**Open-propeller thruster for autonomous underwater vehicles**

**Who needs it and why**
- Builders and operators of survey vehicles need one reversible electric tail thruster that runs from the vehicle's battery.
- We sell through dealers, who fit and service it with hand tools.

**Performance**
- Thrust: 880 N ahead, 490 N astern.
- Propeller: 35 N m continuous at 1,230 r/min, both ways.
- Supply: 300 V DC (260 to 330 V), 5.4 kW.
- A propeller stopped dead by a rope must not damage the drive.

**Environment**
- Seawater to 850 m, IP68.
- Storage on deck at up to 60 °C.

**Size and mass**
- At most 14.5 kg in air.
- At most 580 mm long, with its connector.
- Everything ahead of the propeller lies inside a 165 mm circle, under the tail fairing.
- The propeller turns in a 330 mm opening, with at least 10 mm of clearance all round.

**Interfaces**
- Vehicle bracket: three radial M10 screws, 120° apart.
- Fairing skirt: six radial M3 screws, equally spaced, just ahead of the propeller.
- Vehicle cable: one 12-contact plug, 10 A a contact, for a bulkhead connector with a 1/2-20 UNF stem. It carries supply, earth, interlock and command (CAN or ±5 V).

**Safety and service**
- Once unplugged, the exposed contacts fall below 60 V within 1 s.
- A dealer can change the propeller without disturbing its bearings.
- Parts that wear in the water can be renewed without breaking a pressure-tight joint.

**Volume and cost**
- 150 a year.
- Works cost at most €3,600, for a dealer list price near €9,000.

---

**What the sea and the battery allow**

At 850 m the sea presses with 1,025 × 9.81 × 850 = 8.5 MPa; I design for 8.6. The propeller absorbs 35 N m × 128.8 rad/s = 4.5 kW, which leaves 0.9 kW of the 5.4 for all losses.

With 4.5 kW, an ideal 300 mm disc gives (2 × 1,025 × 0.0707 × 4,508²)^(1/3) = 1,430 N standing still. The 880 N target therefore needs 61% of the ideal. A 250 mm disc would need 69%. I take 300 mm, which stands 15 mm clear of the opening, with three blades and a pitch of 233 mm.

**No shaft through the pressure wall**

The obvious drive is a shaft with a rotary seal. On a 25 mm shaft the sea would push inward with π/4 × 25² × 8.6 = 4.2 kN, nearly five times the propeller's thrust, and the seal would wear at full depth.

I use a magnetic coupling through a closed cup instead. Every seal against the sea is then static, and a jammed propeller makes the magnets slip. The coupling has twelve poles in two rows, 77 mm of magnet in all. The gap between the magnets is 3.6 mm: 0.5 clearance, 1.6 cup, 0.5 clearance, 0.8 liner and 0.2 potting. I estimate slip at 47 to 50 N m, still to be tested.

The cup is titanium grade 2. Its hoop stress is 2 × 8.6 × 27.6² / (27.6² − 26²) = 153 MPa against a yield of about 275. A long tube of this section would buckle at 6.2 MPa. The thin wall is only 90 mm long, from the flange to the taper at the floor, and the short-cylinder formula gives about 26 MPa.

**A small fast motor and one reduction**

Motor torque grows roughly with volume. The chosen frameless motor, 85 × 82 mm, gives 6.3 N m and weighs 3.0 kg. A direct drive of 35 N m would need 5.6 times as much, about 455 mm of stack and 16.6 kg, so it fails on mass alone.

A 300 V winding would turn the propeller at only 1,230 × 260 / 300 = 1,066 r/min on the lowest voltage. I order the motor with 87% of those turns, which brings 1,066 / 0.867 = 1,230 r/min and takes 15% more phase current. From 260 V the driver makes at most 260 / √6 = 106 V a phase. At an assumed power factor of 0.9 each phase then draws 5,400 / (3 × 106 × 0.9) = 18.9 A, or 26.7 A at the crest. Just before the magnets slip it is 1.4 times as much, 37 A, under the driver's trip at 45 A. Each phase has a lead of 2.5 mm² and two 23 A pins.

One planetary stage of 6:1 turns 6.3 N m at 7,380 r/min into 37.8 N m. That leaves 2.8 N m for gear loss and eddy currents in the cup. The teeth are 18, 36 and 90 at module 0.8. The sun's root is only 12.4 mm across, too small for a keyed bore, so it is cut on the motor shaft.

Nothing floats to share the load, so I size the teeth for one planet carrying everything just before the magnets slip: 50 / 6 / 0.0072 = 1,157 N, or 1,157 / (20 × 0.8 × 0.31) = 233 MPa at the sun's root. Sun and planets are case-hardened 16MnCr5. The ring is 42CrMo4 bar, tempered as sold, so no quench warps it.

Two 6003 bearings under a wave spring carry the motor shaft. A 6005 locates the carrier and a 698 steadies its far end inside the cup.

**Leading the thrust back past the magnets**

Ahead, the hub pushes the front ring against a collar on the stainless magnet sleeve. The sleeve pushes a ceramic thrust bearing against the stub axle, and the load runs through cup and housings to the bracket. Astern, the tail cone pulls the sleeve through six M3 screws. A second bearing then loads the retainer's M6 screw: 490 / 20.1 = 24 MPa.

Two water-lubricated phenolic bushes, 116 mm apart, take side load. Thrust 10 mm off the axis puts 880 × 10 / 116 = 76 N on each. The thrust bearings' housing washers have 0.8 mm of play on diameter, so they take none of it.

The forward bush runs on a renewable chromed sleeve. If it wears out, the liner lands on that sleeve after 0.4 mm, before it can close the 0.5 mm to the cup.

The aft bush runs on a sleeve too, 15 mm outside and 12 mm inside, which slides onto the stub and is clamped by the retainer. A journal turned on the stub itself could be renewed only by breaking the stub's seal.

The propeller is 316 steel, investment cast, then bored and polished. Milling it would start from a disc of at least 21 kg. At 70% of the radius each blade carries 293 N of thrust and 111 N from the torque. Square to the root's chord that makes 289 N × 66 mm = 19 N m, roughly 106 MPa on a section 42 × 6.6 mm. The hub is thin, 2.5 mm and 1.4 mm over the keyway, because the magnets lie under it.

**Three shells held by two bands**

Gear housing, motor housing and driver can are 6061-T6, turned and anodised. Titanium shells would bring the estimated mass to about 15 kg, over the limit, and would eat into the works cost with dearer bar and slower machining.

The can's 6 mm wall sees 2 × 8.6 × 61.5² / (61.5² − 55.5²) = 93 MPa. The gear housing sees about 107 MPa where 4.3 mm remains at the root of its socket, before the local effect of drilled holes. Yield is at least 240 MPa.

Bolted flanges would add diameter and a ring of screws at each joint. The sea already shuts the front joint with π/4 × 111² × 8.6 = 83 kN, and near the surface only the 490 N astern pulls on the aft one. A lipped band with one M4 screw is enough: its 0.8 mm lips bear 490 / (π × 105 × 0.8) = 1.9 MPa, against a yield of 240. Dowels carry the torque. The motor housing flares from 105 to 123 mm so that blind M10 sockets, drilled 13.5 mm deep, fit outside the stator.

Where the anodising is scratched, the aluminium would corrode for the steel and titanium beside it. An M4 screw on the can's end therefore takes a lead to the vehicle's anodes. Its seat is left bare, and coated over once the lead is on. The hole leaves 13.2 − 0.5 − 9.5 = 3.2 mm of the end wall. Inside, the earth lead and bare joint faces carry the bond on to the motor housing, and the dowels carry it to the gear housing.

**The driver shares the hull**

A separate driver bottle would need a second pressure hull and a phase cable through the sea. I put the driver in the front can.

At 260 V, 5.4 kW draws 20.8 A, so the driver limits the supply to 21 A. Three contacts a pole carry 7 A each. Three more carry earth, two the command and one the interlock. The capacitors, 600 µF, hold 33 J at 330 V, so an interlocked switch drains them.

Six transistors sit on a heat sink that is screwed to the front plate, and the plate to the motor housing, which the sea cools. Three boards stand above it on pillars. The motor's plug passes windows in plate and sink. The connector's leads make a turn that draws out when the can is lifted off. No cable crosses a moving joint.

**Making 150 a year to the cost**

At this volume tooling hardly pays back. The shells, plates and most wet parts are turned from bar, with milling and drilling where needed. Only the propeller needs a pattern. The two combs that space the magnets are printed in PA12. Bearings, seals, screws and the motor are bought.

**Building and opening it**

The stator is shrunk into its housing, and the rotor enters with the front plate. The gear unit is built with its carrier, inner magnets and cup, then meshed and clamped. Oil goes in by a plug. Sink and boards follow, then the can, then a vacuum test. The stub's sleeve, outer magnets, bearings and retainer go on last, before propeller and cone.

**Check against the brief**

- Thrust 880 / 490 N: to be tested.
- 35 N m at 1,230 r/min, both ways: to be tested, with the heating; 37.8 N m before losses leaves 2.8 N m for them.
- Supply 260 to 330 V, 5.4 kW: the current is within limits, 20.8 A at the lowest voltage, or 7 A on each contact rated 10. The motor is wound to reach full speed there, 1,230 r/min at the propeller; to be tested.
- Jam: the magnets slip, but they heat while the motor runs on. The driver trips only at 45 A, above the slip current; a cut-off for slipping isn't in the model yet and has to be worked out; then to be tested.
- 850 m, IP68: to be tested; the stresses worked out here stay below yield. Those in the can's end, in the cup's floor and at the drilled holes must still be calculated before release.
- 60 °C storage: the outer comb has 0.6 mm of room in the back iron and should grow by less than 0.5; to be tested.
- Mass 14.5 kg: estimated at 12.7 kg, to be weighed.
- Length 580 mm: met, 518 mm from retainer to connector.
- 165 mm circle: met, 147 mm over the front clamp's lugs.
- Propeller clearance 10 mm: met, 15 mm.
- Bracket, fairing and plug: met, with three M10 at 120°, six M3 at 60° and a 12-contact connector on 1/2-20 UNF.
- Below 60 V in 1 s: estimated at 0.5 s, to be tested.
- Propeller change: met; six screws free the cone, and the bearings stay put.
- Wet wear parts: met; the bushes, the thrust bearings and the sleeves that the bushes run on come off without opening the dry hull.
- Hand tools: hex keys free the cone, the retainer and the bands. A way to get both bushes out and loosen the glued forward sleeve by hand isn't shown, and has to be settled.
- €3,600: not costed; parts and hours have to be added up before release. Aluminium shells, bar stock and standard bearings serve it.

Some weak spots stay open. The slip torque is only 1.34 to 1.43 times the running torque; if the magnets slip in normal running, their rows must grow longer. Torque near slip is not available at full speed, since 50 N m there would need 6.4 kW. The hull has no anode of its own: it relies on anodising, jointing compound under the steel and titanium, and a bond to the vehicle's anodes, which the buyer has yet to confirm. The gear housing gets that bond only through dowels with 0.2 mm of play in their notches, so its contact is still to be measured; if it is unsure, the joint needs a sprung contact.

design.py (build123d, millimetres) builds the pieces and their assembly, and ends with product, the parts list, where each made piece names the folder of its shop programs. Part 1 of 3:

FILE: design.py
"""Open-propeller AUV thruster, 5.4 kW, 850 m: a dry geared motor turns the propeller through a magnetic coupling.

Each piece is built about its own Z axis, which becomes the thruster's axis, pointing forward to the connector.
A station (..._AT) is a distance along that axis from the nose face of the gear housing.
"""
import math

from build123d import *


# ---------------------------------------------------------------- sizes: the hull
AXIS_HEIGHT = 97.2
HUB_D, MOTOR_D, CAN_D = 78, 105, 123
GEAR_HOUSING_L, MOTOR_HOUSING_L, CAN_L = 61, 102, 161
TAPER = 15  # degrees a side, on the gear housing and the tail cone
FLARE_FROM, FLARE_TO = 67, 77
CAN_CONE, CAN_FLAT_D, CAN_EDGE_R = 20, 32, 8
CAN_BORE, CAN_BORE_L, CAN_ROOM_D, CAN_DEPTH, CAN_FLOOR_D = 111, 41, 106, 145.5, 40
CONNECTOR_THREAD, CONNECTOR_PITCH = 12.7, 1.27  # 1/2-20 UNF
CAN_EARTH, EARTH_TAP, EARTH_WASHER = (4, -11), (4, 8.5, 10.5), (4.3, 8, 0.5)  # the can's earth screw
BOND_R, BOND_ANGLE, BOND_SEAT, BOND_TAP = 38, 90, (10, 0.5), (4, 8, 9.5)  # on the can's end, for a lead to the vehicle's anodes
TERMINAL_T, TERMINAL_L, TERMINAL_ANGLES, BARREL_D, EARTH_LEAD_D = 0.8, 12, (0, 195), 5.2, 3.6
MOUNT_HOLES, MOUNT_Z, MOUNT_MOUTH_D = (3, 90), 87.5, 11.5  # count, first angle; M10 sockets for the vehicle's bracket
FAIRING_HOLES, FAIRING_Z = (6, 45), 10.5  # M3
PLUG_ANGLE, PLUG_Z, PLUG_SEAT_R, PLUG_SEAT_D = 270, 11.8, 49.5, 12  # vacuum test port
FILL_ANGLE, FILL_AT, FILL_SEAT_DEPTH, FILL_DEPTH = 315, 17, 0.8, 10  # the gear room's oil port
PLUG_GLAND = (6, 10, 1.15)  # bore, diameter and depth of the groove under a plug's head
PRY_NOTCHES, PRY_D, PRY_W, PRY_DEPTH = (2, 90), 10, 2.4, 3  # under each band, to lever its joint open
CAN_DOWELS, CAN_DOWEL_D = (58.1, 3, 0), 2  # take the reaction torque where the vehicle holds the can
AFT_SPIGOT_D, AFT_SPIGOT_L, FRONT_SPIGOT_L = 94, 14.9, 14
SLIP, PRESS, SEAT, EDGE = 0.06, 0.04, 0.02, 0.5  # play of a pilot, grip of a press fit and of a bearing's seat, broken edge
SHRINK, GROUND_FIT = 0.08, 0.01  # grip that outlasts warming; grip or play of a bearing's ring on a ground journal
LEAD_ANGLE = 20  # lead-in for O-rings
CLAMP_W, CLAMP_T, CLAMP_ANGLE = 9.5, 2, 177
LIP_W, LIP_H, LIP_PLAY = 2.8, 0.8, 0.1  # the clamps' lips
LUG_L, LUG_OUT, LUG_R, LUG_ROOT_R, SLIT = 25, 6.2, 4, 2.5, 3
CLAMP_WASHER = (4.1, 7, 1.2)  # DIN 7980
LABELS, LABEL_L, LABEL_ARC = (70, 98), 23, 60  # stations, length, degrees

# ---------------------------------------------------------------- sizes: motor
STATOR_D, STATOR_BORE, STACK_L, STATOR_AT, SLOTS = 85, 49.4, 82, 76, 12  # frameless motor 85 x 82
TOOTH_W, WINDING_ROOM_D = 7, 82
ROTOR_D, ROTOR_BORE = 48, 22
MOTOR_BEARING = (17, 35, 10)  # 6003
AFT_BEARING_AT, FRONT_BEARING_AT = 62, 171
MOTOR_SEAL, MOTOR_SEAL_AT = (17, 25, 4), 55.5
AFT_PLATE_D, AFT_PLATE_T, AFT_PLATE_AT, LEDGE_D, LEDGE_T = 80, 5, 53, 62, 6
FRONT_PLATE_D, FRONT_PLATE_T, PILOT_L, BOSS_H, PLATE_HUB_D = 106, 7, 3, 1.5, 42
SPRING_H = 2
AFT_PLATE_BOLTS, FRONT_PLATE_BOLTS = (35, 4, 45), (48, 4, 45)  # radius, count, first angle
JOINT_DOWELS, JOINT_NOTCH_L, PLATE_DOWEL = (44.4, 2, 90), 4.5, (48, 1, 15)
ROTOR_KEY = (6, 6, 32, 3.5)  # DIN 6885: width, height, length, depth in the shaft
# The Hall latches are timed by these and the dowelled front plate: the magnet's flat is in line with the rotor's key, the pin with the first tooth.
SENSOR_MAGNET, SENSOR_MAGNET_AT, SENSOR_FLAT = (10, 20, 5), 186.5, 4
MAGNET_WASHER, MAGNET_PROUD = (3.2, 14, 0.8), 0.2  # NF E 25-514 LL; the magnet stands proud of the shaft's end, and unscrews to let the bearing off
STATOR_PIN, STATOR_PIN_D, STATOR_PIN_L = (44.6, 1, 0), 6, 24

# ---------------------------------------------------------------- sizes: planetary stage
MODULE, PRESSURE_ANGLE, BACKLASH = 0.8, 20, 0.05
SUN_TEETH, PLANET_TEETH, RING_TEETH, PLANETS = 18, 36, 90, 3
RATIO = 1 + RING_TEETH / SUN_TEETH
GEAR_W, GEAR_AT, RING_D = 20, 26, 84
RING_DOWELS, NOTCH_W, NOTCH_L = (40.2, 3, 30), 3.2, 7
PLANET_PINS = (MODULE * (SUN_TEETH + PLANET_TEETH) / 2, PLANETS, 0)
CARRIER_BOLTS = (26, PLANETS, 60)
PIN_D, PIN_L, NEEDLE_CUP = 10, 32, (10, 14, 15)  # ISO 8734 m6, HK1015
PIN_IN_CARRIER, PIN_IN_COVER, VENT_D = 7, 3, 5  # the pins are captive between the floors of their holes
CARRIER_D, CARRIER_T, COVER_T, COVER_BORE, CARRIER_ROOM_D = 66, 9, 4.5, 20, 70
PLANET_ROOM_D, PLANET_ROOM_L = 75, 1.5  # keeps the housing clear of the planets' teeth
SPACER_D, SPACER_L = 9, GEAR_W + 2.2
OUTPUT_BEARING, OUTPUT_BEARING_AT = (25, 47, 12), -3  # 6005 C3 in an H7 seat, which the sea closes on it
OUTPUT_SEAL, OUTPUT_SEAL_AT = (30, 47.15, 4), 11  # DIN 3760: its rubber jacket is oversize in the bearing's bore
TIP_BEARING = (8, 19, 6)  # 698
OUTPUT_D, OUTPUT_KEY, OUTPUT_KEY_AT = 20, (6, 6, 40, 3.5), -40
NUT_AT, NUT_THREAD, NUT_PITCH, NUT_WASHER = -66, 12, 1.25, (13, 30, 6)  # DIN 7349

# ---------------------------------------------------------------- sizes: magnetic coupling
POLES, POLE_ARC, MAGNET_L, ROW_GAP, MAGNETS_END_AT = 12, 26, 38.5, 1.5, -17.5
FINGER_ARC, FINGER_L = 3.4, 8  # the spacers' fingers set the poles' pitch, and one row to the other
COMB_ROOM = 0.6  # in the back iron's bore, which the outer spacer outgrows by 0.5 at 70 C
INNER_HUB_D, INNER_ROTOR_D = 42, 51
CUP_BORE, CUP_D, CUP_DEPTH, CUP_END_T, NOSE_L = 52, 55.2, 101, 9, 12
CUP_FLOOR_D, CUP_TAPER_L = 48.4, 5  # the wall thickens toward the floor, where the sea bends it
WEAR_BORE, WEAR_D, WEAR_L = 55.4, 57.8, 10  # the guide bush's journal, which is renewed when worn
LINER_BORE, LINER_D, LINER_AT, LANDING_D = 56.2, 57.8, -104, 58.6  # if the bush wears out, the liner lands on the journal and not on the cup
MAGNET_BORE, IRON_BORE, IRON_D = 58.2, 64.5, 68.6
SLEEVE_BORE, SLEEVE_D, SLEEVE_TAIL_D, SLEEVE_BOSS_D = 68.7, 73, 72, 33
SLEEVE_END_AT, SLEEVE_FLOOR_AT, SLEEVE_WALL_AT, SLEEVE_TAIL_AT = -7, -113.8, -123, -141
SLEEVE_COLLAR_D, SLEEVE_COLLAR_L = 75.4, 3  # takes the thrust ahead from the front ring
GLAND_W, GLAND_DEPTH = 2, 1.15  # for O-rings of 1.5 cord
CUP_BOLTS = (33.5, 6, 15)
STUB_THREAD, STUB_PITCH, STUB_FLANGE_D, STUB_FLANGE_T, JOURNAL_D = 26, 1, 46, 3, 15
STUB_CORE_D, STUB_SHORT = 12, 0.2  # the journal is a sleeve, renewed when worn; the stub ends short of it, so that the retainer clamps it
CUP_RIM_L, SPANNER_HOLES, SPANNER_D = 2.5, (20.3, 2, 0), 3  # the rim centres the stub by its flange
STUB_LAND_D, STUB_LAND_L, STUB_GLAND_D, STUB_GLAND_DEPTH = 30, 1.3, 35, 1.4  # O-ring 30 x 1.8
THRUST_BEARING, RACE_D = (15, 28, 9), 28.8  # 51102; its washers are free in their seats, so that the bushes take all side load
THRUST_SPRING_H, STOP_D, STOP_L = 1.3, 21.5, 1.2  # the springs keep the idle bearing shut; the loaded one bears on its stop
BUSH_D, WEB_T, BUSH_L, BUSH_WAYS, BUSH_WAY_D = 20, 8, 7.7, (7.3, 3, 0), 2  # water flows through the bushes' ways
GUIDE_D, GUIDE_L, GUIDE_BARB_D, GUIDE_BARB_L, GUIDE_WAYS, GUIDE_WAY_D = 63, 8, 63.6, 1.6, (28.6, 6, 0), 3
GUIDE_PLAY, BUSH_PLAY = 0.4, 0.25  # the bushes close as they are pressed in and swell in water, and the guide's journal is chromed
RETAINER_D, RETAINER_T = 32.6, 4  # covers the sleeve's mouth against sand
HUB_KEY = (2, 2, 20, 1.1)

# ---------------------------------------------------------------- sizes: propeller
CUP_FLANGE_T, RUNNING_GAP, FRONT_RING_L, HUB_L, CONE_L = 6, 0.8, 17.7, 38, 79
CONE_STRAIGHT_L, CONE_BLEND_R, CONE_EDGE_R = 35.5, 40, 4
RING_SCREWS, RING_SCREW_Z = (6, 20), 2.5
HUB_EDGE, HUB_LIP_L = 1, 5  # the lip in the bore lets the propeller on one way only
CONE_SCREWS, CONE_SCREW_AT, CONE_COUNTERBORE = (21.2, 6, 0), -135.5, 6  # draw the cone against the hub
BLADES, PITCH, BLADE_Z, ROOT_FILLET, PROPELLER_ANGLE = 3, 233, 22.2, 2.5, 113
CAMBER, FULLNESS = 0.25, 0.2  # of the sections
BLADE_ROWS = [  # radius, chord, skew in degrees, rake aft, thickness
    (24, 34, -1.5, -1.2, 7), (34, 40.5, -0.5, -0.4, 6.8), (45, 45, 1, 0.6, 6.3), (60, 50, 3.7, 2.3, 5.5), (75, 54, 7, 4.2, 4.8),
    (90, 56, 11, 6.4, 4.2), (105, 56, 15.5, 8.8, 3.6), (118, 54, 19.7, 11, 3.1), (130, 48.5, 23.5, 13.3, 2.7),
    (139, 40, 26.5, 15.1, 2.3), (145, 29, 29, 16.4, 2), (148.5, 17.5, 30.6, 17.1, 1.8), (150, 7, 31.4, 17.4, 1.6)]

# ---------------------------------------------------------------- sizes: driver
SINK_D, SINK_H, SINK_DECK_T, SINK_ROOM_D, SINK_SCREW_Z = 110.6, 19, 8, 60, 9.5
SINK_SCREW_R, SINK_SCREW_ANGLES = 48, (90, 240, 300)
SINK_EARTH, TAB_REACH, TAB_W, TAB_H, EARTH_PLUG_H = (-13, -47), 5.5, 6.3, 12, 22
SINK_WINDOW, PLATE_WINDOW = (0, -30.5, 34, 23, 4), (0, -31.5, 26, 18, 3.5)  # x, y, width, height, corner radius; the motor's plug passes both
BOARD_D, BOARD_T, BOARD_HOLE, BOARD_CORNER_R = 104, 1.6, 3.2, 3
PILLARS = [(x, y) for x in (-40, 40) for y in (-23, 23)]
PILLAR_LS = (12, 25, 35)
PHASE_X, HIGH_Y, LOW_Y = (-22, 0, 22), -15, 15  # the switches' middle leads
LEAD_PITCH, LEAD_HOLE, SWITCH_SCREW_Y, PAD_T = 5.45, 1.5, 19, 0.6  # TO-247
SWITCHES = [(x, y) for y in (HIGH_Y, LOW_Y) for x in PHASE_X]
SWITCH_SCREWS, ACCESS_D = [(x, y + SWITCH_SCREW_Y) for x, y in SWITCHES], 6.5  # the screws go in through the power board
POWER_FLAT_Y = -37
CAPACITOR_NOTCHES = [(0, -44, 56, 50), (-49, 0, 30, 26), (51, 2, 26, 22)]  # x, y, width, height
CAPACITORS = [(-2, -5, 0), (24, -3, 90), (-2, 21, 0), (23, 30, 90)]  # x, y, angle
CAPACITOR_D, CAPACITOR_H, CAPACITOR_PITCH, CAPACITOR_HOLE = 25, 30, 10, 2  # snap-in
CONVERTER_PLACE, CONVERTER_SIZE, CONVERTER_SHIFT = (0, 27.8), (35, 11, 18), -3.75  # its leads' middle, and how far its body stands beside them
CLIP_R, CLIP_BORE, CLIP_W, CLIP_T = 33, 10, 8, 1  # holds the supply leads at the second pillar
CONTROL_SIZE = (92, 56, 6)
HALL_D, HALL_BORE, HALL_BOLTS, HALL_SPACER_L = 58, 22, (23.5, 3, 90), 3
SOCKETS = {  # width, depth, socket's height, height with its plug, and how far a latch stands out
    "motor": (18, 12.5, 14.8, 23, 3.5), "supply": (12.3, 12.5, 14.8, 23, 3.5), "gate": (14, 5, 6.5, 9, 0),
    "hall": (14, 4.5, 6, 8, 0), "command": (10, 4.5, 6, 8, 0), "thermistor": (6, 4.5, 6, 8, 0), "interlock": (6, 4.5, 6, 8, 0)}
POWER_PIN_PITCH, POWER_PIN_HOLE, POWER_PEG = 5.7, 1.8, (2.5, -5.6)  # Mega-Fit
POWER_SOCKETS = {"motor": (0, -28, 0), "supply": (-42, 0, 90), "gate": (43, 2, 90)}  # x, y, angle
CAPACITOR_SOCKETS, INTERLOCK_SOCKET = {"supply": (-21, 35, 180), "link": (-23, 0, 270)}, (-8, 45, 0)
CONTROL_SOCKETS = {"gate": (39, 2, 90), "hall": (15, -22, 0), "command": (-41, 0, 90)}
HALL_SOCKETS = {"hall": (4, -23, 0), "thermistor": (-9, -23, 0)}

# ---------------------------------------------------------------- sizes: connector (circular, 12 contacts)
HEX_AF, HEX_L, STEM_L, CONNECTOR_L, INSERT_D, INSERT_TO = 19, 9.5, 12.7, 48, 25, 34
PIN_CIRCLE_R, CONTACT_D, CONTACT_GAP_ANGLE, SHEATH_D, SHEATH_TO = 9.8, 2.2, 125, 3.6, 45.5
CONTACT_FROM, STEM_BORE = 24, 9.4
LOCK_FROM, LOCK_D, LOCK_THREAD_D, RIBS, RIB_D = 11, 33.4, 30, 10, 36

# ---------------------------------------------------------------- stations and sizes that follow
AFT_JOINT_AT = GEAR_HOUSING_L
FRONT_JOINT_AT = AFT_JOINT_AT + MOTOR_HOUSING_L
CAN_END_AT = FRONT_JOINT_AT + CAN_L
FRONT_PLATE_AT = FRONT_JOINT_AT + FRONT_SPIGOT_L
SINK_AT = FRONT_PLATE_AT + FRONT_PLATE_T
DECK_AT = SINK_AT + SINK_H
HALL_AT = SINK_AT + BOSS_H + HALL_SPACER_L
POWER_AT = DECK_AT + PILLAR_LS[0]
CAPACITOR_AT = POWER_AT + BOARD_T + PILLAR_LS[1]
CONTROL_AT = CAPACITOR_AT + BOARD_T + PILLAR_LS[2]
CARRIER_AT = GEAR_AT - 1  # the flange's front face
COVER_AT = CARRIER_AT + SPACER_L
OUTPUT_BEARING_END = OUTPUT_BEARING_AT + OUTPUT_BEARING[2]
ROWS_AT = (MAGNETS_END_AT - 2 * MAGNET_L - ROW_GAP, MAGNETS_END_AT - MAGNET_L)
CUP_L = CUP_DEPTH + CUP_END_T
AHEAD_BEARING_AT = -CUP_L - STUB_FLANGE_T - THRUST_SPRING_H - THRUST_BEARING[2]
WEB_AT = AHEAD_BEARING_AT - WEB_T
ASTERN_BEARING_AT = WEB_AT - THRUST_BEARING[2]
RETAINER_AT = ASTERN_BEARING_AT - THRUST_SPRING_H - RETAINER_T
STUB_END_AT = RETAINER_AT + RETAINER_T + STOP_L
WEAR_AT = -CUP_FLANGE_T - WEAR_L
GUIDE_AT = SLEEVE_END_AT - GUIDE_L
FRONT_RING_AT = -CUP_FLANGE_T - RUNNING_GAP - FRONT_RING_L
HUB_AT = FRONT_RING_AT - HUB_L
CONE_AT = HUB_AT - CONE_L
TAIL_TAPER_AT = HUB_AT - CONE_STRAIGHT_L
COARSE = {3: 0.5, 4: 0.7, 5: 0.8, 6: 1, 10: 1.5}
CLEAR = {3: 3.4, 4: 4.5, 6: 6.6}
SUNK_HEAD = 2.24  # ISO 10642 head, in diameters


def tan(degrees):
    return math.tan(math.radians(degrees))


def polar(radius, degrees):
    return radius * math.cos(math.radians(degrees)), radius * math.sin(math.radians(degrees))


def bevel(before=EDGE, after=None):
    """A chamfer on a profile's corner: how far it reaches along the edge before it and after it."""
    return before, after or before


# ---------------------------------------------------------------- turned profiles
# (outside, inside): corners from aft to front as (diameter, z), with a bevel or a radius as a third value.
# Grooves are (z, width, floor diameter, diameter that they are cut into).
LEAD = 2 * tan(LEAD_ANGLE)
LIP_GROOVE_W, LIP_GROOVE_D = LIP_W + 3 * LIP_PLAY, 2 * (LIP_H + LIP_PLAY)
LIP_GAP = CLAMP_W / 2 - LIP_W - LIP_PLAY  # from a joint to the flank that the lip bears on
RING_END, CARRIER_ROOM_AT = GEAR_AT + GEAR_W, OUTPUT_SEAL_AT + OUTPUT_SEAL[2]

GEAR_HOUSING = (
    [(CUP_BORE - SLIP, -NOSE_L, bevel()), (CUP_BORE - SLIP, 0), (HUB_D, 0), (MOTOR_D, (MOTOR_D - HUB_D) / 2 / tan(TAPER), 25),
     (MOTOR_D, GEAR_HOUSING_L, bevel(0.3))],
    [(42, -NOSE_L, bevel()), (42, OUTPUT_BEARING_AT), (OUTPUT_BEARING[1], OUTPUT_BEARING_AT), (OUTPUT_BEARING[1], CARRIER_ROOM_AT, bevel()),
     (CARRIER_ROOM_D, CARRIER_ROOM_AT, 1), (CARRIER_ROOM_D, GEAR_AT - PLANET_ROOM_L), (PLANET_ROOM_D, GEAR_AT - PLANET_ROOM_L), (PLANET_ROOM_D, GEAR_AT),
     (RING_D, GEAR_AT), (RING_D, RING_END, bevel(0.3)), (AFT_SPIGOT_D, RING_END), (AFT_SPIGOT_D, GEAR_HOUSING_L, bevel(2, LEAD))])
NOSE_GROOVE = (-8.5, 2.4, 49.2, CUP_BORE)  # O-ring 48.7 x 1.8
CIRCLIP_GROOVE = (OUTPUT_BEARING_END, 1.85, 49.5, OUTPUT_BEARING[1])  # DIN 472
GEAR_CLAMP_GROOVE = (GEAR_HOUSING_L - LIP_GAP - LIP_GROOVE_W, LIP_GROOVE_W, MOTOR_D - LIP_GROOVE_D, MOTOR_D)

LEDGE_Z, STATOR_Z = AFT_PLATE_AT + AFT_PLATE_T - AFT_JOINT_AT, STATOR_AT - AFT_JOINT_AT
MOTOR_HOUSING_END = MOTOR_HOUSING_L + FRONT_SPIGOT_L
MOTOR_HOUSING = (
    [(AFT_SPIGOT_D - SLIP, -AFT_SPIGOT_L, bevel(0.3)), (AFT_SPIGOT_D - SLIP, 0), (MOTOR_D, 0, bevel(0.3)), (MOTOR_D, FLARE_FROM, 1),
     (CAN_D, FLARE_TO, 1), (CAN_D, MOTOR_HOUSING_L, bevel(0.3)), (CAN_BORE - SLIP, MOTOR_HOUSING_L),
     (CAN_BORE - SLIP, MOTOR_HOUSING_END, bevel(1))],
    [(AFT_PLATE_D, -AFT_SPIGOT_L, bevel(LEAD, 2)), (AFT_PLATE_D, LEDGE_Z), (LEDGE_D, LEDGE_Z), (LEDGE_D, LEDGE_Z + LEDGE_T),
     (WINDING_ROOM_D, LEDGE_Z + LEDGE_T, 1), (WINDING_ROOM_D, STATOR_Z), (STATOR_D - SHRINK, STATOR_Z),
     (STATOR_D - SHRINK, STATOR_Z + STACK_L), (STATOR_D, STATOR_Z + STACK_L + 3), (STATOR_D, MOTOR_HOUSING_END, bevel(1))])
MOTOR_AFT_GROOVES = [(-7.5, 3.6, 90, AFT_SPIGOT_D), (LIP_GAP, LIP_GROOVE_W, MOTOR_D - LIP_GROOVE_D, MOTOR_D)]
MOTOR_FRONT_GROOVES = [(MOTOR_HOUSING_L + 5, 3.6, 106.8, CAN_BORE),
                       (MOTOR_HOUSING_L - LIP_GAP - LIP_GROOVE_W, LIP_GROOVE_W, CAN_D - LIP_GROOVE_D, CAN_D)]

CAN = (
    [(CAN_D, 0, bevel(0.3)), (CAN_D, CAN_L - (CAN_D - CAN_FLAT_D) / 2 * tan(CAN_CONE), CAN_EDGE_R), (CAN_FLAT_D, CAN_L)],
    [(CAN_BORE, 0, bevel(LEAD, 2)), (CAN_BORE, CAN_BORE_L), (CAN_ROOM_D, CAN_BORE_L + (CAN_BORE - CAN_ROOM_D) / 2),
     (CAN_ROOM_D, CAN_DEPTH - (CAN_ROOM_D - CAN_FLOOR_D) / 2 * tan(CAN_CONE), 3), (CAN_FLOOR_D, CAN_DEPTH), (CONNECTOR_THREAD, CAN_DEPTH), (CONNECTOR_THREAD, CAN_L)])
CAN_GROOVE = (LIP_GAP, LIP_GROOVE_W, CAN_D - LIP_GROOVE_D, CAN_D)

SEAL_Z, SPRING_Z = MOTOR_SEAL_AT - AFT_PLATE_AT, AFT_BEARING_AT - SPRING_H - AFT_PLATE_AT
AFT_HUB_END = SPRING_Z + SPRING_H + MOTOR_BEARING[2] + 1
AFT_PLATE = (
    [(AFT_PLATE_D - SLIP, 0, bevel(0.3)), (AFT_PLATE_D - SLIP, AFT_PLATE_T, bevel()), (PLATE_HUB_D, AFT_PLATE_T, 1), (PLATE_HUB_D, AFT_HUB_END, bevel())],
    [(20, 0), (20, SEAL_Z), (MOTOR_SEAL[1] - SEAT, SEAL_Z), (MOTOR_SEAL[1] - SEAT, SPRING_Z, bevel()), (MOTOR_BEARING[1] + SEAT, SPRING_Z),
     (MOTOR_BEARING[1] + SEAT, AFT_HUB_END, bevel())])
AFT_PLATE_GROOVE = (1.8, GLAND_W, AFT_PLATE_D - 2 * GLAND_DEPTH, AFT_PLATE_D)

FRONT_HUB_Z, FRONT_SEAT_Z = FRONT_BEARING_AT - 1 - FRONT_PLATE_AT, FRONT_BEARING_AT + MOTOR_BEARING[2] - FRONT_PLATE_AT
FRONT_BOSS_Z = FRONT_PLATE_T + BOSS_H
FRONT_PLATE = (
    [(PLATE_HUB_D, FRONT_HUB_Z, bevel()), (PLATE_HUB_D, -PILOT_L, 1), (STATOR_D - SLIP, -PILOT_L, bevel()), (STATOR_D - SLIP, 0),
     (FRONT_PLATE_D, 0, bevel(0.3)), (FRONT_PLATE_D, FRONT_PLATE_T, bevel(0.3)), (SINK_ROOM_D - SLIP, FRONT_PLATE_T),
     (SINK_ROOM_D - SLIP, FRONT_BOSS_Z, bevel(0.3))],
    [(MOTOR_BEARING[1] - SEAT, FRONT_HUB_Z, bevel()), (MOTOR_BEARING[1] - SEAT, FRONT_SEAT_Z), (30, FRONT_SEAT_Z), (30, FRONT_BOSS_Z)])

SUN_D, SUN_W, SUN_NECK_D, SHOULDER_D, COLLAR_D = MODULE * (SUN_TEETH + 2), GEAR_W + 0.5, 12, 21, 27
AFT_SEAT_Z, COLLAR_Z, FRONT_JOURNAL_Z = AFT_BEARING_AT - GEAR_AT, STATOR_AT - GEAR_AT, FRONT_BEARING_AT - GEAR_AT
MAGNET_SEAT_Z, SEAL_LAND_Z, SEAL_LAND_D = SENSOR_MAGNET_AT - GEAR_AT, MOTOR_SEAL_AT - GEAR_AT, MOTOR_SEAL[0] - SLIP
ROTOR_KEY_Z, MOTOR_JOURNAL_D = COLLAR_Z + STACK_L / 2, MOTOR_BEARING[0] + GROUND_FIT
MOTOR_SHAFT_L = MAGNET_SEAT_Z + SENSOR_MAGNET[2] - MAGNET_PROUD
MOTOR_SHAFT = (
    [(SUN_D, 0, bevel(0.4)), (SUN_D, SEAL_LAND_Z), (SEAL_LAND_D, SEAL_LAND_Z + 0.8), (SEAL_LAND_D, AFT_SEAT_Z - 1),
     (MOTOR_JOURNAL_D, AFT_SEAT_Z), (MOTOR_JOURNAL_D, AFT_SEAT_Z + MOTOR_BEARING[2]),
     (SHOULDER_D, AFT_SEAT_Z + MOTOR_BEARING[2]), (SHOULDER_D, COLLAR_Z - 3), (COLLAR_D, COLLAR_Z - 3, bevel()), (COLLAR_D, COLLAR_Z),
     (ROTOR_BORE + PRESS, COLLAR_Z), (ROTOR_BORE + PRESS, COLLAR_Z + STACK_L, bevel(1.5, 0.4)), (SHOULDER_D, COLLAR_Z + STACK_L),
     (SHOULDER_D, FRONT_JOURNAL_Z), (MOTOR_JOURNAL_D, FRONT_JOURNAL_Z), (MOTOR_JOURNAL_D, FRONT_JOURNAL_Z + MOTOR_BEARING[2] + 1, bevel()),
     (14, FRONT_JOURNAL_Z + MOTOR_BEARING[2] + 1), (14, MAGNET_SEAT_Z), (SENSOR_MAGNET[0] - SLIP, MAGNET_SEAT_Z),
     (SENSOR_MAGNET[0] - SLIP, MOTOR_SHAFT_L, bevel())], [])
SUN_NECK = (SUN_W, SEAL_LAND_Z - SUN_W, SUN_NECK_D, SUN_D)  # run-out for the hob

PLANET_D, PLANET_BORE = MODULE * (PLANET_TEETH + 2), NEEDLE_CUP[1] - SEAT
PLANET = ([(PLANET_D, 0, bevel(0.4)), (PLANET_D, GEAR_W, bevel(0.4))], [(PLANET_BORE, 0, bevel()), (PLANET_BORE, GEAR_W, bevel())])
RING_BLANK_BORE = MODULE * (RING_TEETH - 2)
RING_GEAR = ([(RING_D + PRESS, 0, bevel()), (RING_D + PRESS, GEAR_W, bevel())], [(RING_BLANK_BORE, 0), (RING_BLANK_BORE, GEAR_W)])

TIP_AT, THREAD_END_AT, SEAT_END_AT = -CUP_DEPTH - TIP_BEARING[2], NUT_AT - 24, OUTPUT_BEARING_AT + 0.5
TIP_D, TIP_SHOULDER_AT, OUTPUT_JOURNAL_D = TIP_BEARING[0] - GROUND_FIT, 0.5 - CUP_DEPTH, OUTPUT_BEARING[0] + GROUND_FIT  # the tip floats in its bearing
CARRIER = (  # z is the station
    [(TIP_D, TIP_AT, bevel()), (TIP_D, TIP_SHOULDER_AT), (10, TIP_SHOULDER_AT), (10, THREAD_END_AT),
     (NUT_THREAD, THREAD_END_AT, bevel(0.7)), (NUT_THREAD, NUT_AT + 1), (OUTPUT_D - 0.02, NUT_AT + 1, bevel()), (OUTPUT_D - 0.02, SEAT_END_AT),
     (OUTPUT_JOURNAL_D, SEAT_END_AT, bevel()), (OUTPUT_JOURNAL_D, OUTPUT_BEARING_END), (OUTPUT_SEAL[0], OUTPUT_BEARING_END, bevel(0.4, 1)),
     (OUTPUT_SEAL[0], CARRIER_AT - CARRIER_T, 1), (CARRIER_D, CARRIER_AT - CARRIER_T, bevel()), (CARRIER_D, CARRIER_AT, bevel())], [])
NUT_RELIEF = (NUT_AT - 2, 3, 10.2, NUT_THREAD)
COVER = ([(CARRIER_D, 0, bevel(0.3)), (CARRIER_D, COVER_T, bevel(0.3))], [(COVER_BORE, 0), (COVER_BORE, COVER_T)])
SPACER = ([(SPACER_D, 0), (SPACER_D, SPACER_L, bevel(0.3))], [(CLEAR[4], 0), (CLEAR[4], SPACER_L)])

ROWS_L, INNER_HUB_L, NUT_Z = MAGNETS_END_AT - ROWS_AT[0], OUTPUT_BEARING_AT - ROWS_AT[0], NUT_AT - ROWS_AT[0]
INNER_HUB = (
    [(INNER_HUB_D - SLIP, 0, bevel()), (INNER_HUB_D - SLIP, ROWS_L), (INNER_ROTOR_D - 2, ROWS_L), (INNER_ROTOR_D - 2, ROWS_L + 2, bevel()),
     (31, ROWS_L + 2, 1), (31, INNER_HUB_L, bevel(0.3))],
    [(31, 0, bevel()), (31, NUT_Z), (OUTPUT_D, NUT_Z), (OUTPUT_D, INNER_HUB_L, bevel())])
BACK_IRON = ([(IRON_D, 0, bevel()), (IRON_D, ROWS_L, bevel())], [(IRON_BORE, 0, bevel()), (IRON_BORE, ROWS_L, bevel())])

CUP = (
    [(CUP_D, -CUP_L - CUP_RIM_L, bevel(1)), (CUP_D, WEAR_AT - 1), (WEAR_BORE - 2 * SEAT, WEAR_AT), (WEAR_BORE - 2 * SEAT, -CUP_FLANGE_T),
     (HUB_D, -CUP_FLANGE_T, bevel(0.3)), (HUB_D, 0, bevel(0.2))],
    [(STUB_FLANGE_D, -CUP_L - CUP_RIM_L, bevel(0.3)), (STUB_FLANGE_D, -CUP_L), (STUB_GLAND_D, -CUP_L), (STUB_GLAND_D, STUB_GLAND_DEPTH - CUP_L),
     (STUB_THREAD, STUB_GLAND_DEPTH - CUP_L), (STUB_THREAD, -CUP_DEPTH),
     (CUP_FLOOR_D, -CUP_DEPTH, 1), (CUP_BORE, CUP_TAPER_L - CUP_DEPTH), (CUP_BORE, 0, bevel(2, LEAD))])
WEAR_SLEEVE = ([(WEAR_D, 0, bevel(0.3)), (WEAR_D, WEAR_L)], [(WEAR_BORE, 0), (WEAR_BORE, WEAR_L, bevel(0.3))])

STUB_END_Z, STUB_STOP_Z, TIP_SEAT_Z = STUB_END_AT + STUB_SHORT + CUP_L, -STUB_FLANGE_T - STOP_L, CUP_END_T - TIP_BEARING[2]
STUB = (
    [(STUB_CORE_D - SEAT, STUB_END_Z, bevel()), (STUB_CORE_D - SEAT, STUB_STOP_Z), (STOP_D, STUB_STOP_Z), (STOP_D, -STUB_FLANGE_T),
     (STUB_FLANGE_D - SEAT, -STUB_FLANGE_T, bevel(0.3)), (STUB_FLANGE_D - SEAT, 0, bevel(0.4)), (STUB_LAND_D, 0), (STUB_LAND_D, STUB_LAND_L),
     (STUB_THREAD, STUB_LAND_L), (STUB_THREAD, CUP_END_T, bevel(0.8))],
    [(0, TIP_SEAT_Z - 1), (16, TIP_SEAT_Z - 1), (16, TIP_SEAT_Z), (TIP_BEARING[1] - SEAT / 2, TIP_SEAT_Z), (TIP_BEARING[1] - SEAT / 2, CUP_END_T, bevel(0.3))])
STUB_RELIEF = (STUB_LAND_L, 1.8, 24.4, STUB_THREAD)
STUB_SLEEVE_L = STUB_STOP_Z - CUP_L - STUB_END_AT
STUB_SLEEVE = (
    [(JOURNAL_D - SEAT, 0, bevel(0.3)), (JOURNAL_D - SEAT, STUB_SLEEVE_L, bevel(0.3))],
    [(STUB_CORE_D, 0), (STUB_CORE_D, STUB_SLEEVE_L, bevel(0.3))])

# Sleeve and liner, with an O-ring at each end, can the back iron and the outer magnets; z is the station.
SLEEVE_STEP_AT, SLEEVE_COLLAR_AT, SLEEVE_LIP_AT = HUB_AT + HUB_LIP_L + 0.5, SLEEVE_END_AT - SLEEVE_COLLAR_L, ROWS_AT[0]
SLEEVE_LIP_D, SLEEVE_WALL_D = LINER_D + 0.1, SLEEVE_TAIL_D - 2 * (TAIL_TAPER_AT - SLEEVE_WALL_AT) * tan(TAPER)
SLEEVE = (
    [(SLEEVE_BOSS_D, SLEEVE_TAIL_AT, bevel()), (SLEEVE_BOSS_D, SLEEVE_WALL_AT), (SLEEVE_WALL_D, SLEEVE_WALL_AT), (SLEEVE_TAIL_D - SLIP, TAIL_TAPER_AT),
     (SLEEVE_TAIL_D - SLIP, SLEEVE_STEP_AT), (SLEEVE_D - SLIP, SLEEVE_STEP_AT, bevel(0.3)), (SLEEVE_D - SLIP, SLEEVE_COLLAR_AT),
     (SLEEVE_COLLAR_D, SLEEVE_COLLAR_AT), (SLEEVE_COLLAR_D, SLEEVE_END_AT, bevel(0.3))],
    [(RACE_D, SLEEVE_TAIL_AT, bevel()), (RACE_D, WEB_AT), (BUSH_D, WEB_AT, bevel()), (BUSH_D, AHEAD_BEARING_AT), (RACE_D, AHEAD_BEARING_AT),
     (RACE_D, SLEEVE_FLOOR_AT, bevel()), (SLEEVE_LIP_D, SLEEVE_FLOOR_AT), (SLEEVE_LIP_D, SLEEVE_LIP_AT, bevel()), (SLEEVE_BORE, SLEEVE_LIP_AT),
     (SLEEVE_BORE, SLEEVE_END_AT, bevel(2, LEAD))])
SLEEVE_GROOVE = (LINER_AT + 3, GLAND_W, LINER_D + 2 * GLAND_DEPTH, SLEEVE_LIP_D)
DIMPLE_D, DIMPLE_R = 3.2, 35.9
LINER = (
    [(LINER_D, LINER_AT, bevel(0.5, 1.5)), (LINER_D, MAGNETS_END_AT), (SLEEVE_BORE - SLIP, MAGNETS_END_AT, bevel()), (SLEEVE_BORE - SLIP, SLEEVE_END_AT)],
    [(LINER_BORE, LINER_AT), (LINER_BORE, WEAR_AT - 0.7), (LANDING_D, WEAR_AT - 0.7), (LANDING_D, GUIDE_AT), (GUIDE_D, GUIDE_AT), (GUIDE_D, SLEEVE_END_AT, bevel())])
LINER_GROOVE = (SLEEVE_END_AT - 5, GLAND_W, SLEEVE_BORE - 2 * GLAND_DEPTH, SLEEVE_BORE)
GUIDE = (
    [(GUIDE_BARB_D, 0, bevel(0.35, 0.7)), (GUIDE_BARB_D, GUIDE_BARB_L), (GUIDE_D + 2 * PRESS, GUIDE_BARB_L), (GUIDE_D + 2 * PRESS, GUIDE_L)],
    [(WEAR_D + GUIDE_PLAY, 0), (WEAR_D + GUIDE_PLAY, GUIDE_L, bevel())])
GUIDE_GROOVE = (GUIDE_AT + 0.1, GUIDE_BARB_L + 0.1, GUIDE_BARB_D + 0.2, GUIDE_D)  # in the liner
BUSH = (
    [(BUSH_D + 2 * PRESS, 0), (BUSH_D + 2 * PRESS, BUSH_L, bevel())],
    [(JOURNAL_D + BUSH_PLAY, 0), (JOURNAL_D + BUSH_PLAY, BUSH_L, bevel())])
RETAINER = (
    [(RETAINER_D, 0, 1.5), (RETAINER_D, RETAINER_T, bevel(0.3)), (STOP_D, RETAINER_T), (STOP_D, RETAINER_T + STOP_L)],
    [(6 * SUNK_HEAD, 0), (CLEAR[6], (6 * SUNK_HEAD - CLEAR[6]) / 2), (CLEAR[6], RETAINER_T + STOP_L)])
SINK = (
    [(SINK_D, 0, bevel()), (SINK_D, SINK_H, bevel(1))],
    [(SINK_ROOM_D, 0, bevel()), (SINK_ROOM_D, SINK_H - SINK_DECK_T, 1), (0, SINK_H - SINK_DECK_T)])

RING_SEAT_Z = SLEEVE_COLLAR_AT - FRONT_RING_AT
FRONT_RING = (
    [(HUB_D, 0, bevel(0.2)), (HUB_D, FRONT_RING_L, bevel(0.3))],
    [(SLEEVE_D, 0, bevel(0.3)), (SLEEVE_D, RING_SEAT_Z, bevel(0.3)), (SLEEVE_COLLAR_D + 0.2, RING_SEAT_Z), (SLEEVE_COLLAR_D + 0.2, FRONT_RING_L)])

CONE_TAIL_D = HUB_D - 2 * (CONE_L - CONE_STRAIGHT_L) * tan(TAPER)
CONE_FLOOR_Z, CONE_TAPER_Z = SLEEVE_WALL_AT - 0.5 - CONE_AT, TAIL_TAPER_AT - 0.5 - CONE_AT  # short of the sleeve, so that it clamps the hub
CONE = (
    [(CONE_TAIL_D, 0, CONE_EDGE_R), (HUB_D, CONE_L - CONE_STRAIGHT_L, CONE_BLEND_R), (HUB_D, CONE_L, bevel(0.3))],
    [(SLEEVE_BOSS_D + 0.3, 0, bevel()), (SLEEVE_BOSS_D + 0.3, CONE_FLOOR_Z, bevel()), (SLEEVE_WALL_D + 0.1, CONE_FLOOR_Z), (SLEEVE_TAIL_D + 0.1, CONE_TAPER_Z),
     (SLEEVE_TAIL_D + 0.1, CONE_L, bevel())])

# blind holes: thread, length of thread, depth drilled
CUP_TAP, FAIRING_TAP, MOUNT_TAP, PLATE_TAP = (4, 7.5, 10), (3, 5, 7), (10, 11, 13.5), (4, 10, 13)
STUB_TAP, PILLAR_TAP, SWITCH_TAP, MAGNET_TAP = (6, 13, 16), (3, 8, 10), (3, 9, 11), (3, 8, 10)
DOWEL_D, DOWEL_CLEAR, RING_DOWEL_IN, JOINT_DOWEL_IN, DOWEL_ROOM = 3, 3.1, 6, 4, 5.5
STATOR_PIN_DEPTH = STATOR_PIN_L + PILOT_L + 0.3  # the front plate's pilot shuts it in
DOWN, UP = (Align.CENTER, Align.CENTER, Align.MAX), (Align.CENTER, Align.CENTER, Align.MIN)


# ---------------------------------------------------------------- sketches and features
def contour(profile):
    """The closed half section of a profile as (radius, z, arc radius), with its bevels and radii worked out."""
    outside, inside = profile
    inside = inside or [(0, outside[0][1]), (0, outside[-1][1])]
    if inside[0][0] == 0 and inside[0][1] > outside[0][1]:
        inside = [(0, outside[0][1]), *inside]
    if inside[-1][0] == 0 and inside[-1][1] < outside[-1][1]:
        inside = [*inside, (0, outside[-1][1])]
    corners = [*outside, *((*p[:2], p[2][::-1]) if p[2:] and isinstance(p[2], tuple) else p for p in inside[::-1])]
    spots, path = [Vector(p[0] / 2, p[1]) for p in corners], []
    for k, (corner, spot) in enumerate(zip(corners, spots)):
        back, on = (spots[k - 1] - spot).normalized(), (spots[(k + 1) % len(spots)] - spot).normalized()
        if not corner[2:]:
            path.append((spot, 0))
        elif isinstance(corner[2], tuple):
            path += [(spot + back * corner[2][0], 0), (spot + on * corner[2][1], 0)]
        else:
            reach = corner[2] / tan(back.get_angle(on) / 2)
            path += [(spot + back * reach, 0), (spot + on * reach, math.copysign(corner[2], back.cross(on).Z))]
    return [(p.X, p.Y, arc) for p, arc in path]


def half_section(profile, *grooves):
    """The sketch that a turned piece is revolved from."""
    path = contour(profile)
    with BuildSketch(Plane.XZ) as section:
        with BuildLine():
            for start, end in zip(path, path[1:] + path[:1]):
                RadiusArc(start[:2], end[:2], end[2]) if end[2] else Line(start[:2], end[:2])
        make_face()
        for z, width, floor, top in grooves:
            with Locations(((floor + top) / 4, z + width / 2)):
                Rectangle(abs(top - floor) / 2, width, mode=Mode.SUBTRACT)
    return section.sketch


def tube(bore, d, length, z=0, edge=0):
    """The profile of a plain ring."""
    broken = [bevel(edge)] * bool(edge)
    return [[(size, end, *broken) for end in (z, z + length)] for size in (d, bore)]


def tooth_outline(teeth, tip_d, root_d, thinning, phase=0):
    """Involute teeth as flanks of three or four points each, going round; a tooth's middle lies at phase degrees."""
    pitch_r = MODULE * teeth / 2
    base_r = pitch_r * math.cos(math.radians(PRESSURE_ANGLE))

    def involute(r):
        angle = math.acos(min(base_r / r, 1))
        return math.tan(angle) - angle

    def half(r):
        return math.degrees((math.pi * MODULE / 2 - thinning) / (2 * pitch_r) + involute(pitch_r) - involute(r))

    foot = max(base_r, root_d / 2)
    radii = ([root_d / 2] if foot > root_d / 2 else []) + [foot, (foot + tip_d / 2) / 2, tip_d / 2]
    return [[polar(r, phase + 360 * k / teeth + side * half(r)) for r in radii[::-side]] for k in range(teeth) for side in (-1, 1)]


def toothed(flanks):
    edges = []
    for k, flank in enumerate(flanks):
        following = flanks[(k + 1) % len(flanks)][0]
        land = (Vector(flank[-1]) + Vector(following)).normalized() * math.hypot(*following)
        if len(flank) > 3:
            edges.append(Edge.make_line(*(flank[2:] if k % 2 else flank[:2])))
        edges += [Edge.make_three_point_arc(*(flank[:3] if k % 2 else flank[-3:])), Edge.make_three_point_arc(flank[-1], land, following)]
    return Face(Wire(edges))


def spur(teeth):
    return toothed(tooth_outline(teeth, MODULE * (teeth + 2) + 0.2, MODULE * (teeth - 2.5), BACKLASH))


def sector(bore, d, arc):
    with BuildSketch() as piece:
        Circle(d / 2)
        Circle(bore / 2, mode=Mode.SUBTRACT)
        Polygon((0, 0), polar(d, -arc / 2), polar(d, arc / 2), align=None, mode=Mode.INTERSECT)
    return piece.sketch


def facing(z, way=1):
    """A face across the axis, looking forward or aft, that keeps the piece's X."""
    return Location((0, 0, z), (0, 0, 0) if way > 0 else (180, 0, 0))


def pattern(bolts, z, way=1):
    """The places of a bolt circle on such a face."""
    return [Pos(place.position) * facing(z, way) for place in PolarLocations(*bolts)]


def radial(count, first, radius, z):
    """Places round a cylinder, looking outward."""
    return [Rot(0, 0, first + 360 * k / count) * Pos(radius, 0, z) * Rot(0, 90, 0) for k in range(count)]


def drilled(d, depth):
    Cylinder(d / 2, depth, align=DOWN, mode=Mode.SUBTRACT)


def tapped(thread, length, depth):
    drilled(thread, length)
    drilled(thread - COARSE[thread], depth)


def countersunk(thread, depth):
    mouth = thread * SUNK_HEAD / 2
    drilled(CLEAR[thread], depth)
    Cone(0, mouth, mouth, align=DOWN, mode=Mode.SUBTRACT)


def key_seat(key, shaft_d, z):
    """The outline of a parallel key on the floor of its seat, on the shaft's +X side."""
    with BuildSketch(Plane.YZ.offset(shaft_d / 2 - key[3])) as seat:
        with Locations((0, z)):
            SlotOverall(key[2], key[0], rotation=90)
    return seat.sketch


def keyway_top(key, bore):
    return bore / 2 - key[3] + key[1] + 0.2


def keyway(key, bore):
    with BuildSketch() as slot:
        Rectangle(keyway_top(key, bore), key[0], align=(Align.MIN, Align.CENTER))
    return slot.sketch


def dowel_notches(dowels, z=0):
    """Notches that open outward, so that the dowels take the torque and leave the centring to the seat."""
    with BuildSketch(Plane.XY.offset(z)) as notches:
        with PolarLocations(dowels[0] + NOTCH_W, *dowels[1:]):
            SlotCenterToCenter(2 * NOTCH_W, NOTCH_W)
    return notches.sketch


def window(x, y, width, height, corner):
    with BuildSketch() as opening:
        with Locations((x, y)):
            RectangleRounded(width, height, corner)
    return opening.sketch


# ---------------------------------------------------------------- the hull
FAIRING_R = HUB_D / 2 + (FAIRING_Z + 1.5) * tan(TAPER)
EARTH_PLACE = Pos(*CAN_EARTH) * facing(CAN_DEPTH, -1)
BOND_PLACE = (Rot(0, 0, BOND_ANGLE) * Pos(BOND_R, 0, CAN_L - (BOND_R - CAN_FLAT_D / 2) * tan(CAN_CONE))
              * Rot(0, CAN_CONE, 0) * Pos(0, 0, -BOND_SEAT[1]))
FILL_PORT = radial(1, FILL_ANGLE, HUB_D / 2 + FILL_AT * tan(TAPER), FILL_AT)[0] * Rot(0, TAPER, 0)
AFT_PRY, FRONT_PRY = radial(*PRY_NOTCHES, MOTOR_D / 2, PRY_W - PRY_D / 2), radial(*PRY_NOTCHES, CAN_D / 2, MOTOR_HOUSING_L + PRY_D / 2 - PRY_W)


def make_gear_housing():
    with BuildPart() as housing:
        revolve(half_section(GEAR_HOUSING, NOSE_GROOVE, CIRCLIP_GROOVE, GEAR_CLAMP_GROOVE), Axis.Z)
        with Locations(*radial(*FAIRING_HOLES, FAIRING_R, FAIRING_Z)):
            tapped(*FAIRING_TAP)
        with Locations(*pattern(CUP_BOLTS, 0, -1)):
            tapped(*CUP_TAP)
        with Locations(*pattern(RING_DOWELS, GEAR_AT)):
            drilled(DOWEL_D, RING_DOWEL_IN + 1)
        with Locations(*pattern(JOINT_DOWELS, RING_END)):
            drilled(DOWEL_D, JOINT_DOWEL_IN + 1)
        with Locations(FILL_PORT):
            drilled(PLUG_SEAT_D, FILL_SEAT_DEPTH)
            drilled(5, FILL_DEPTH)
    return housing.part


def make_motor_housing():
    with BuildPart() as housing:
        revolve(half_section(MOTOR_HOUSING, *MOTOR_AFT_GROOVES, *MOTOR_FRONT_GROOVES), Axis.Z)
        with Locations(*radial(*MOUNT_HOLES, CAN_D / 2, MOUNT_Z)):
            tapped(*MOUNT_TAP)
        with Locations(*radial(*MOUNT_HOLES, (CAN_D - MOUNT_MOUTH_D) / 2, MOUNT_Z)):
            Cone(0, MOUNT_MOUTH_D, MOUNT_MOUTH_D, align=UP, mode=Mode.SUBTRACT)
        with Locations(*radial(1, PLUG_ANGLE, MOTOR_D / 2, PLUG_Z)):
            drilled(PLUG_SEAT_D, MOTOR_D / 2 - PLUG_SEAT_R)
            drilled(5, (MOTOR_D - WINDING_ROOM_D) / 2 + 1)
        with Locations(*pattern(AFT_PLATE_BOLTS, LEDGE_Z, -1)):
            drilled(3, LEDGE_T + 1)
        extrude(dowel_notches(JOINT_DOWELS, -AFT_SPIGOT_L), JOINT_NOTCH_L, mode=Mode.SUBTRACT)
        with Locations(*pattern(PLATE_DOWEL, MOTOR_HOUSING_END)):
            drilled(DOWEL_CLEAR, DOWEL_ROOM)
        with Locations(*pattern(FRONT_PLATE_BOLTS, MOTOR_HOUSING_END)):
            tapped(*PLATE_TAP)
        with Locations(*pattern(STATOR_PIN, MOTOR_HOUSING_END)):
            drilled(STATOR_PIN_D + 0.1, STATOR_PIN_DEPTH)
        with Locations(*pattern(CAN_DOWELS, MOTOR_HOUSING_L)):
            drilled(CAN_DOWEL_D, JOINT_DOWEL_IN + 1)
        with Locations(*AFT_PRY, *FRONT_PRY):
            drilled(PRY_D, PRY_DEPTH)
    return housing.part


def make_driver_can():
    with BuildPart() as can:
        revolve(half_section(CAN, CAN_GROOVE), Axis.Z)
        with Locations(BOND_PLACE):
            tapped(*BOND_TAP)
            Cylinder(BOND_SEAT[0] / 2, 2, align=UP, mode=Mode.SUBTRACT)
        with Locations(EARTH_PLACE):
            tapped(*EARTH_TAP)
        with Locations(*pattern(CAN_DOWELS, 0, -1)):
            drilled(CAN_DOWEL_D + 0.1, JOINT_DOWEL_IN + 0.5)
    return can.part

def band_clamp(d):
    """A slit band whose two lips hook into the housings on either side of a joint; its lugs point along +X."""
    lug_end = d / 2 + LUG_OUT + CLAMP_W / 2
    with BuildPart() as clamp:
        with BuildSketch() as outline:
            Circle(d / 2 + CLAMP_T)
            Rectangle(lug_end, LUG_L, align=(Align.MIN, Align.CENTER))
            fillet([v for v in outline.vertices() if abs(abs(v.Y) - LUG_L / 2) < 0.01 and v.X < lug_end - 1], LUG_ROOT_R)
        extrude(amount=CLAMP_W / 2, both=True)
        fillet(clamp.edges().filter_by(Axis.Y).group_by(Axis.X)[-1], LUG_R)
        Cylinder(d / 2 - LIP_H, CLAMP_W, mode=Mode.SUBTRACT)  # lips
        Cylinder(d / 2, CLAMP_W - 2 * LIP_W, mode=Mode.SUBTRACT)
        Box(lug_end, SLIT, CLAMP_W, align=(Align.MIN, Align.CENTER, Align.CENTER), mode=Mode.SUBTRACT)
        with Locations(lug_face(d)):
            drilled(CLEAR[4], LUG_L / 2)
            drilled(4, LUG_L)
    return clamp.part


def lug_face(d):
    """Where a clamp's screw bears."""
    return Pos(d / 2 + LUG_OUT, LUG_L / 2, 0) * Rot(-90, 0, 0)


def make_aft_clamp():
    return band_clamp(MOTOR_D)


def make_front_clamp():
    return band_clamp(CAN_D)


# ---------------------------------------------------------------- motor and gear stage
SINK_SCREWS = [polar(SINK_SCREW_R, angle) for angle in SINK_SCREW_ANGLES]


def make_aft_plate():
    with BuildPart() as plate:
        revolve(half_section(AFT_PLATE, AFT_PLATE_GROOVE), Axis.Z)
        with Locations(*pattern(AFT_PLATE_BOLTS, 0, -1)):
            countersunk(3, AFT_PLATE_T)
    return plate.part


def make_front_plate():
    with BuildPart() as plate:
        revolve(half_section(FRONT_PLATE), Axis.Z)
        extrude(window(*PLATE_WINDOW), FRONT_BOSS_Z, both=True, mode=Mode.SUBTRACT)  # way for the motor leads
        with Locations(*pattern(FRONT_PLATE_BOLTS, FRONT_PLATE_T)):
            countersunk(4, FRONT_PLATE_T)
        with Locations(*[(x, y, FRONT_PLATE_T) for x, y in SINK_SCREWS]):
            drilled(4, FRONT_PLATE_T)
        with Locations(*pattern(PLATE_DOWEL, FRONT_PLATE_T)):
            drilled(DOWEL_D, FRONT_PLATE_T)
        with Locations(*pattern(HALL_BOLTS, FRONT_BOSS_Z)):
            drilled(3, FRONT_BOSS_Z + PILOT_L + 1)
    return plate.part


def make_motor_shaft():
    """The sun is cut on the shaft's aft end."""
    with BuildPart() as gaps:
        Cylinder(SUN_D, SUN_W, align=UP)
        extrude(spur(SUN_TEETH), SUN_W, mode=Mode.SUBTRACT)
    with BuildPart() as shaft:
        revolve(half_section(MOTOR_SHAFT, SUN_NECK), Axis.Z)
        add(gaps.part, mode=Mode.SUBTRACT)
        extrude(key_seat(ROTOR_KEY, ROTOR_BORE, ROTOR_KEY_Z), ROTOR_KEY[1], mode=Mode.SUBTRACT)
        with Locations((SENSOR_FLAT, 0, MAGNET_SEAT_Z)):
            Box(*[SENSOR_MAGNET[0]] * 3, align=(Align.MIN, Align.CENTER, Align.MIN), mode=Mode.SUBTRACT)
        with Locations(facing(MOTOR_SHAFT_L)):
            tapped(*MAGNET_TAP)
    return shaft.part


def make_planet():
    with BuildPart() as planet:
        revolve(half_section(PLANET), Axis.Z)
        extrude(spur(PLANET_TEETH), GEAR_W, mode=Mode.INTERSECT)
    return planet.part


RING_FLANKS = tooth_outline(RING_TEETH, MODULE * (RING_TEETH + 2.5), RING_BLANK_BORE, -2 * BACKLASH, 180 / RING_TEETH)


def make_ring_gear():
    with BuildPart() as ring:
        revolve(half_section((RING_GEAR[0], [])), Axis.Z)
        extrude(toothed(RING_FLANKS), GEAR_W, mode=Mode.SUBTRACT)
        extrude(dowel_notches(RING_DOWELS), NOTCH_L, mode=Mode.SUBTRACT)
    return ring.part


def make_carrier():
    with BuildPart() as carrier:
        revolve(half_section(CARRIER, NUT_RELIEF), Axis.Z)
        extrude(key_seat(OUTPUT_KEY, OUTPUT_D, OUTPUT_KEY_AT), OUTPUT_KEY[1], mode=Mode.SUBTRACT)
        with Locations(*pattern(PLANET_PINS, CARRIER_AT)):
            drilled(PIN_D, PIN_IN_CARRIER)
            drilled(VENT_D, CARRIER_T + 2)
        with Locations(*pattern(CARRIER_BOLTS, CARRIER_AT)):
            drilled(4, CARRIER_T)
    return carrier.part


def make_carrier_cover():
    with BuildPart() as cover:
        revolve(half_section(COVER), Axis.Z)
        with Locations(*pattern(PLANET_PINS, 0, -1)):
            drilled(PIN_D, PIN_IN_COVER)
            drilled(VENT_D, COVER_T)
        with Locations(*pattern(CARRIER_BOLTS, COVER_T)):
            countersunk(4, COVER_T)
    return cover.part


def turned(profile, *grooves):
    """A piece that is all lathe work."""
    with BuildPart() as piece:
        revolve(half_section(profile, *grooves), Axis.Z)
    return piece.part


def make_carrier_spacer():
    return turned(SPACER)


# ---------------------------------------------------------------- magnetic coupling
def make_inner_hub():
    with BuildPart() as hub:
        revolve(half_section(INNER_HUB), Axis.Z)
        extrude(keyway(OUTPUT_KEY, OUTPUT_D), INNER_HUB_L, mode=Mode.SUBTRACT)
    return hub.part


def comb(bore, d):
    """A ring between the two rows of magnets, with a finger between each pole and the next."""
    with BuildPart() as spacer:
        revolve(half_section(tube(bore, d, ROW_GAP)), Axis.Z)
        with BuildSketch(Plane.XY.offset(ROW_GAP / 2)):
            with PolarLocations(0, POLES, 180 / POLES):
                add(sector(bore, d, FINGER_ARC))
        extrude(amount=FINGER_L, both=True)
    return spacer.part


def make_inner_spacer():
    return comb(INNER_HUB_D + 0.1, INNER_ROTOR_D - 0.5)


def make_outer_spacer():
    return comb(MAGNET_BORE + 0.2, IRON_BORE - COMB_ROOM)


def make_back_iron():
    return turned(BACK_IRON)


def make_wear_sleeve():
    return turned(WEAR_SLEEVE)


def make_stub_sleeve():
    return turned(STUB_SLEEVE)


def make_barrier_cup():
    with BuildPart() as cup:
        revolve(half_section(CUP), Axis.Z)
        with Locations(*pattern(CUP_BOLTS, -CUP_FLANGE_T, -1)):
            countersunk(4, CUP_FLANGE_T)
    return cup.part


def make_stub_axle():
    with BuildPart() as stub:
        revolve(half_section(STUB, STUB_RELIEF), Axis.Z)
        with Locations(*pattern(SPANNER_HOLES, 0)):
            drilled(SPANNER_D, STUB_FLANGE_T)
        with Locations(facing(STUB_END_Z, -1)):
            tapped(*STUB_TAP)
    return stub.part


RING_SCREW_AT, HUB_KEY_AT = FRONT_RING_AT + RING_SCREW_Z, (SLEEVE_STEP_AT + FRONT_RING_AT) / 2


def make_magnet_sleeve():
    """It carries the propeller, and houses the stub bush and both thrust bearings."""
    with BuildPart() as sleeve:
        revolve(half_section(SLEEVE, SLEEVE_GROOVE), Axis.Z)
        extrude(key_seat(HUB_KEY, SLEEVE_D, HUB_KEY_AT), HUB_KEY[1], mode=Mode.SUBTRACT)
        with Locations(*radial(*RING_SCREWS, SLEEVE_D / 2, RING_SCREW_AT)):
            drilled(DIMPLE_D, SLEEVE_D / 2 - DIMPLE_R)
        with Locations(*pattern(CONE_SCREWS, SLEEVE_WALL_AT, -1)):
            drilled(3, SLEEVE_FLOOR_AT - SLEEVE_WALL_AT)
    return sleeve.part


def make_liner():
    return turned(LINER, LINER_GROOVE, GUIDE_GROOVE)
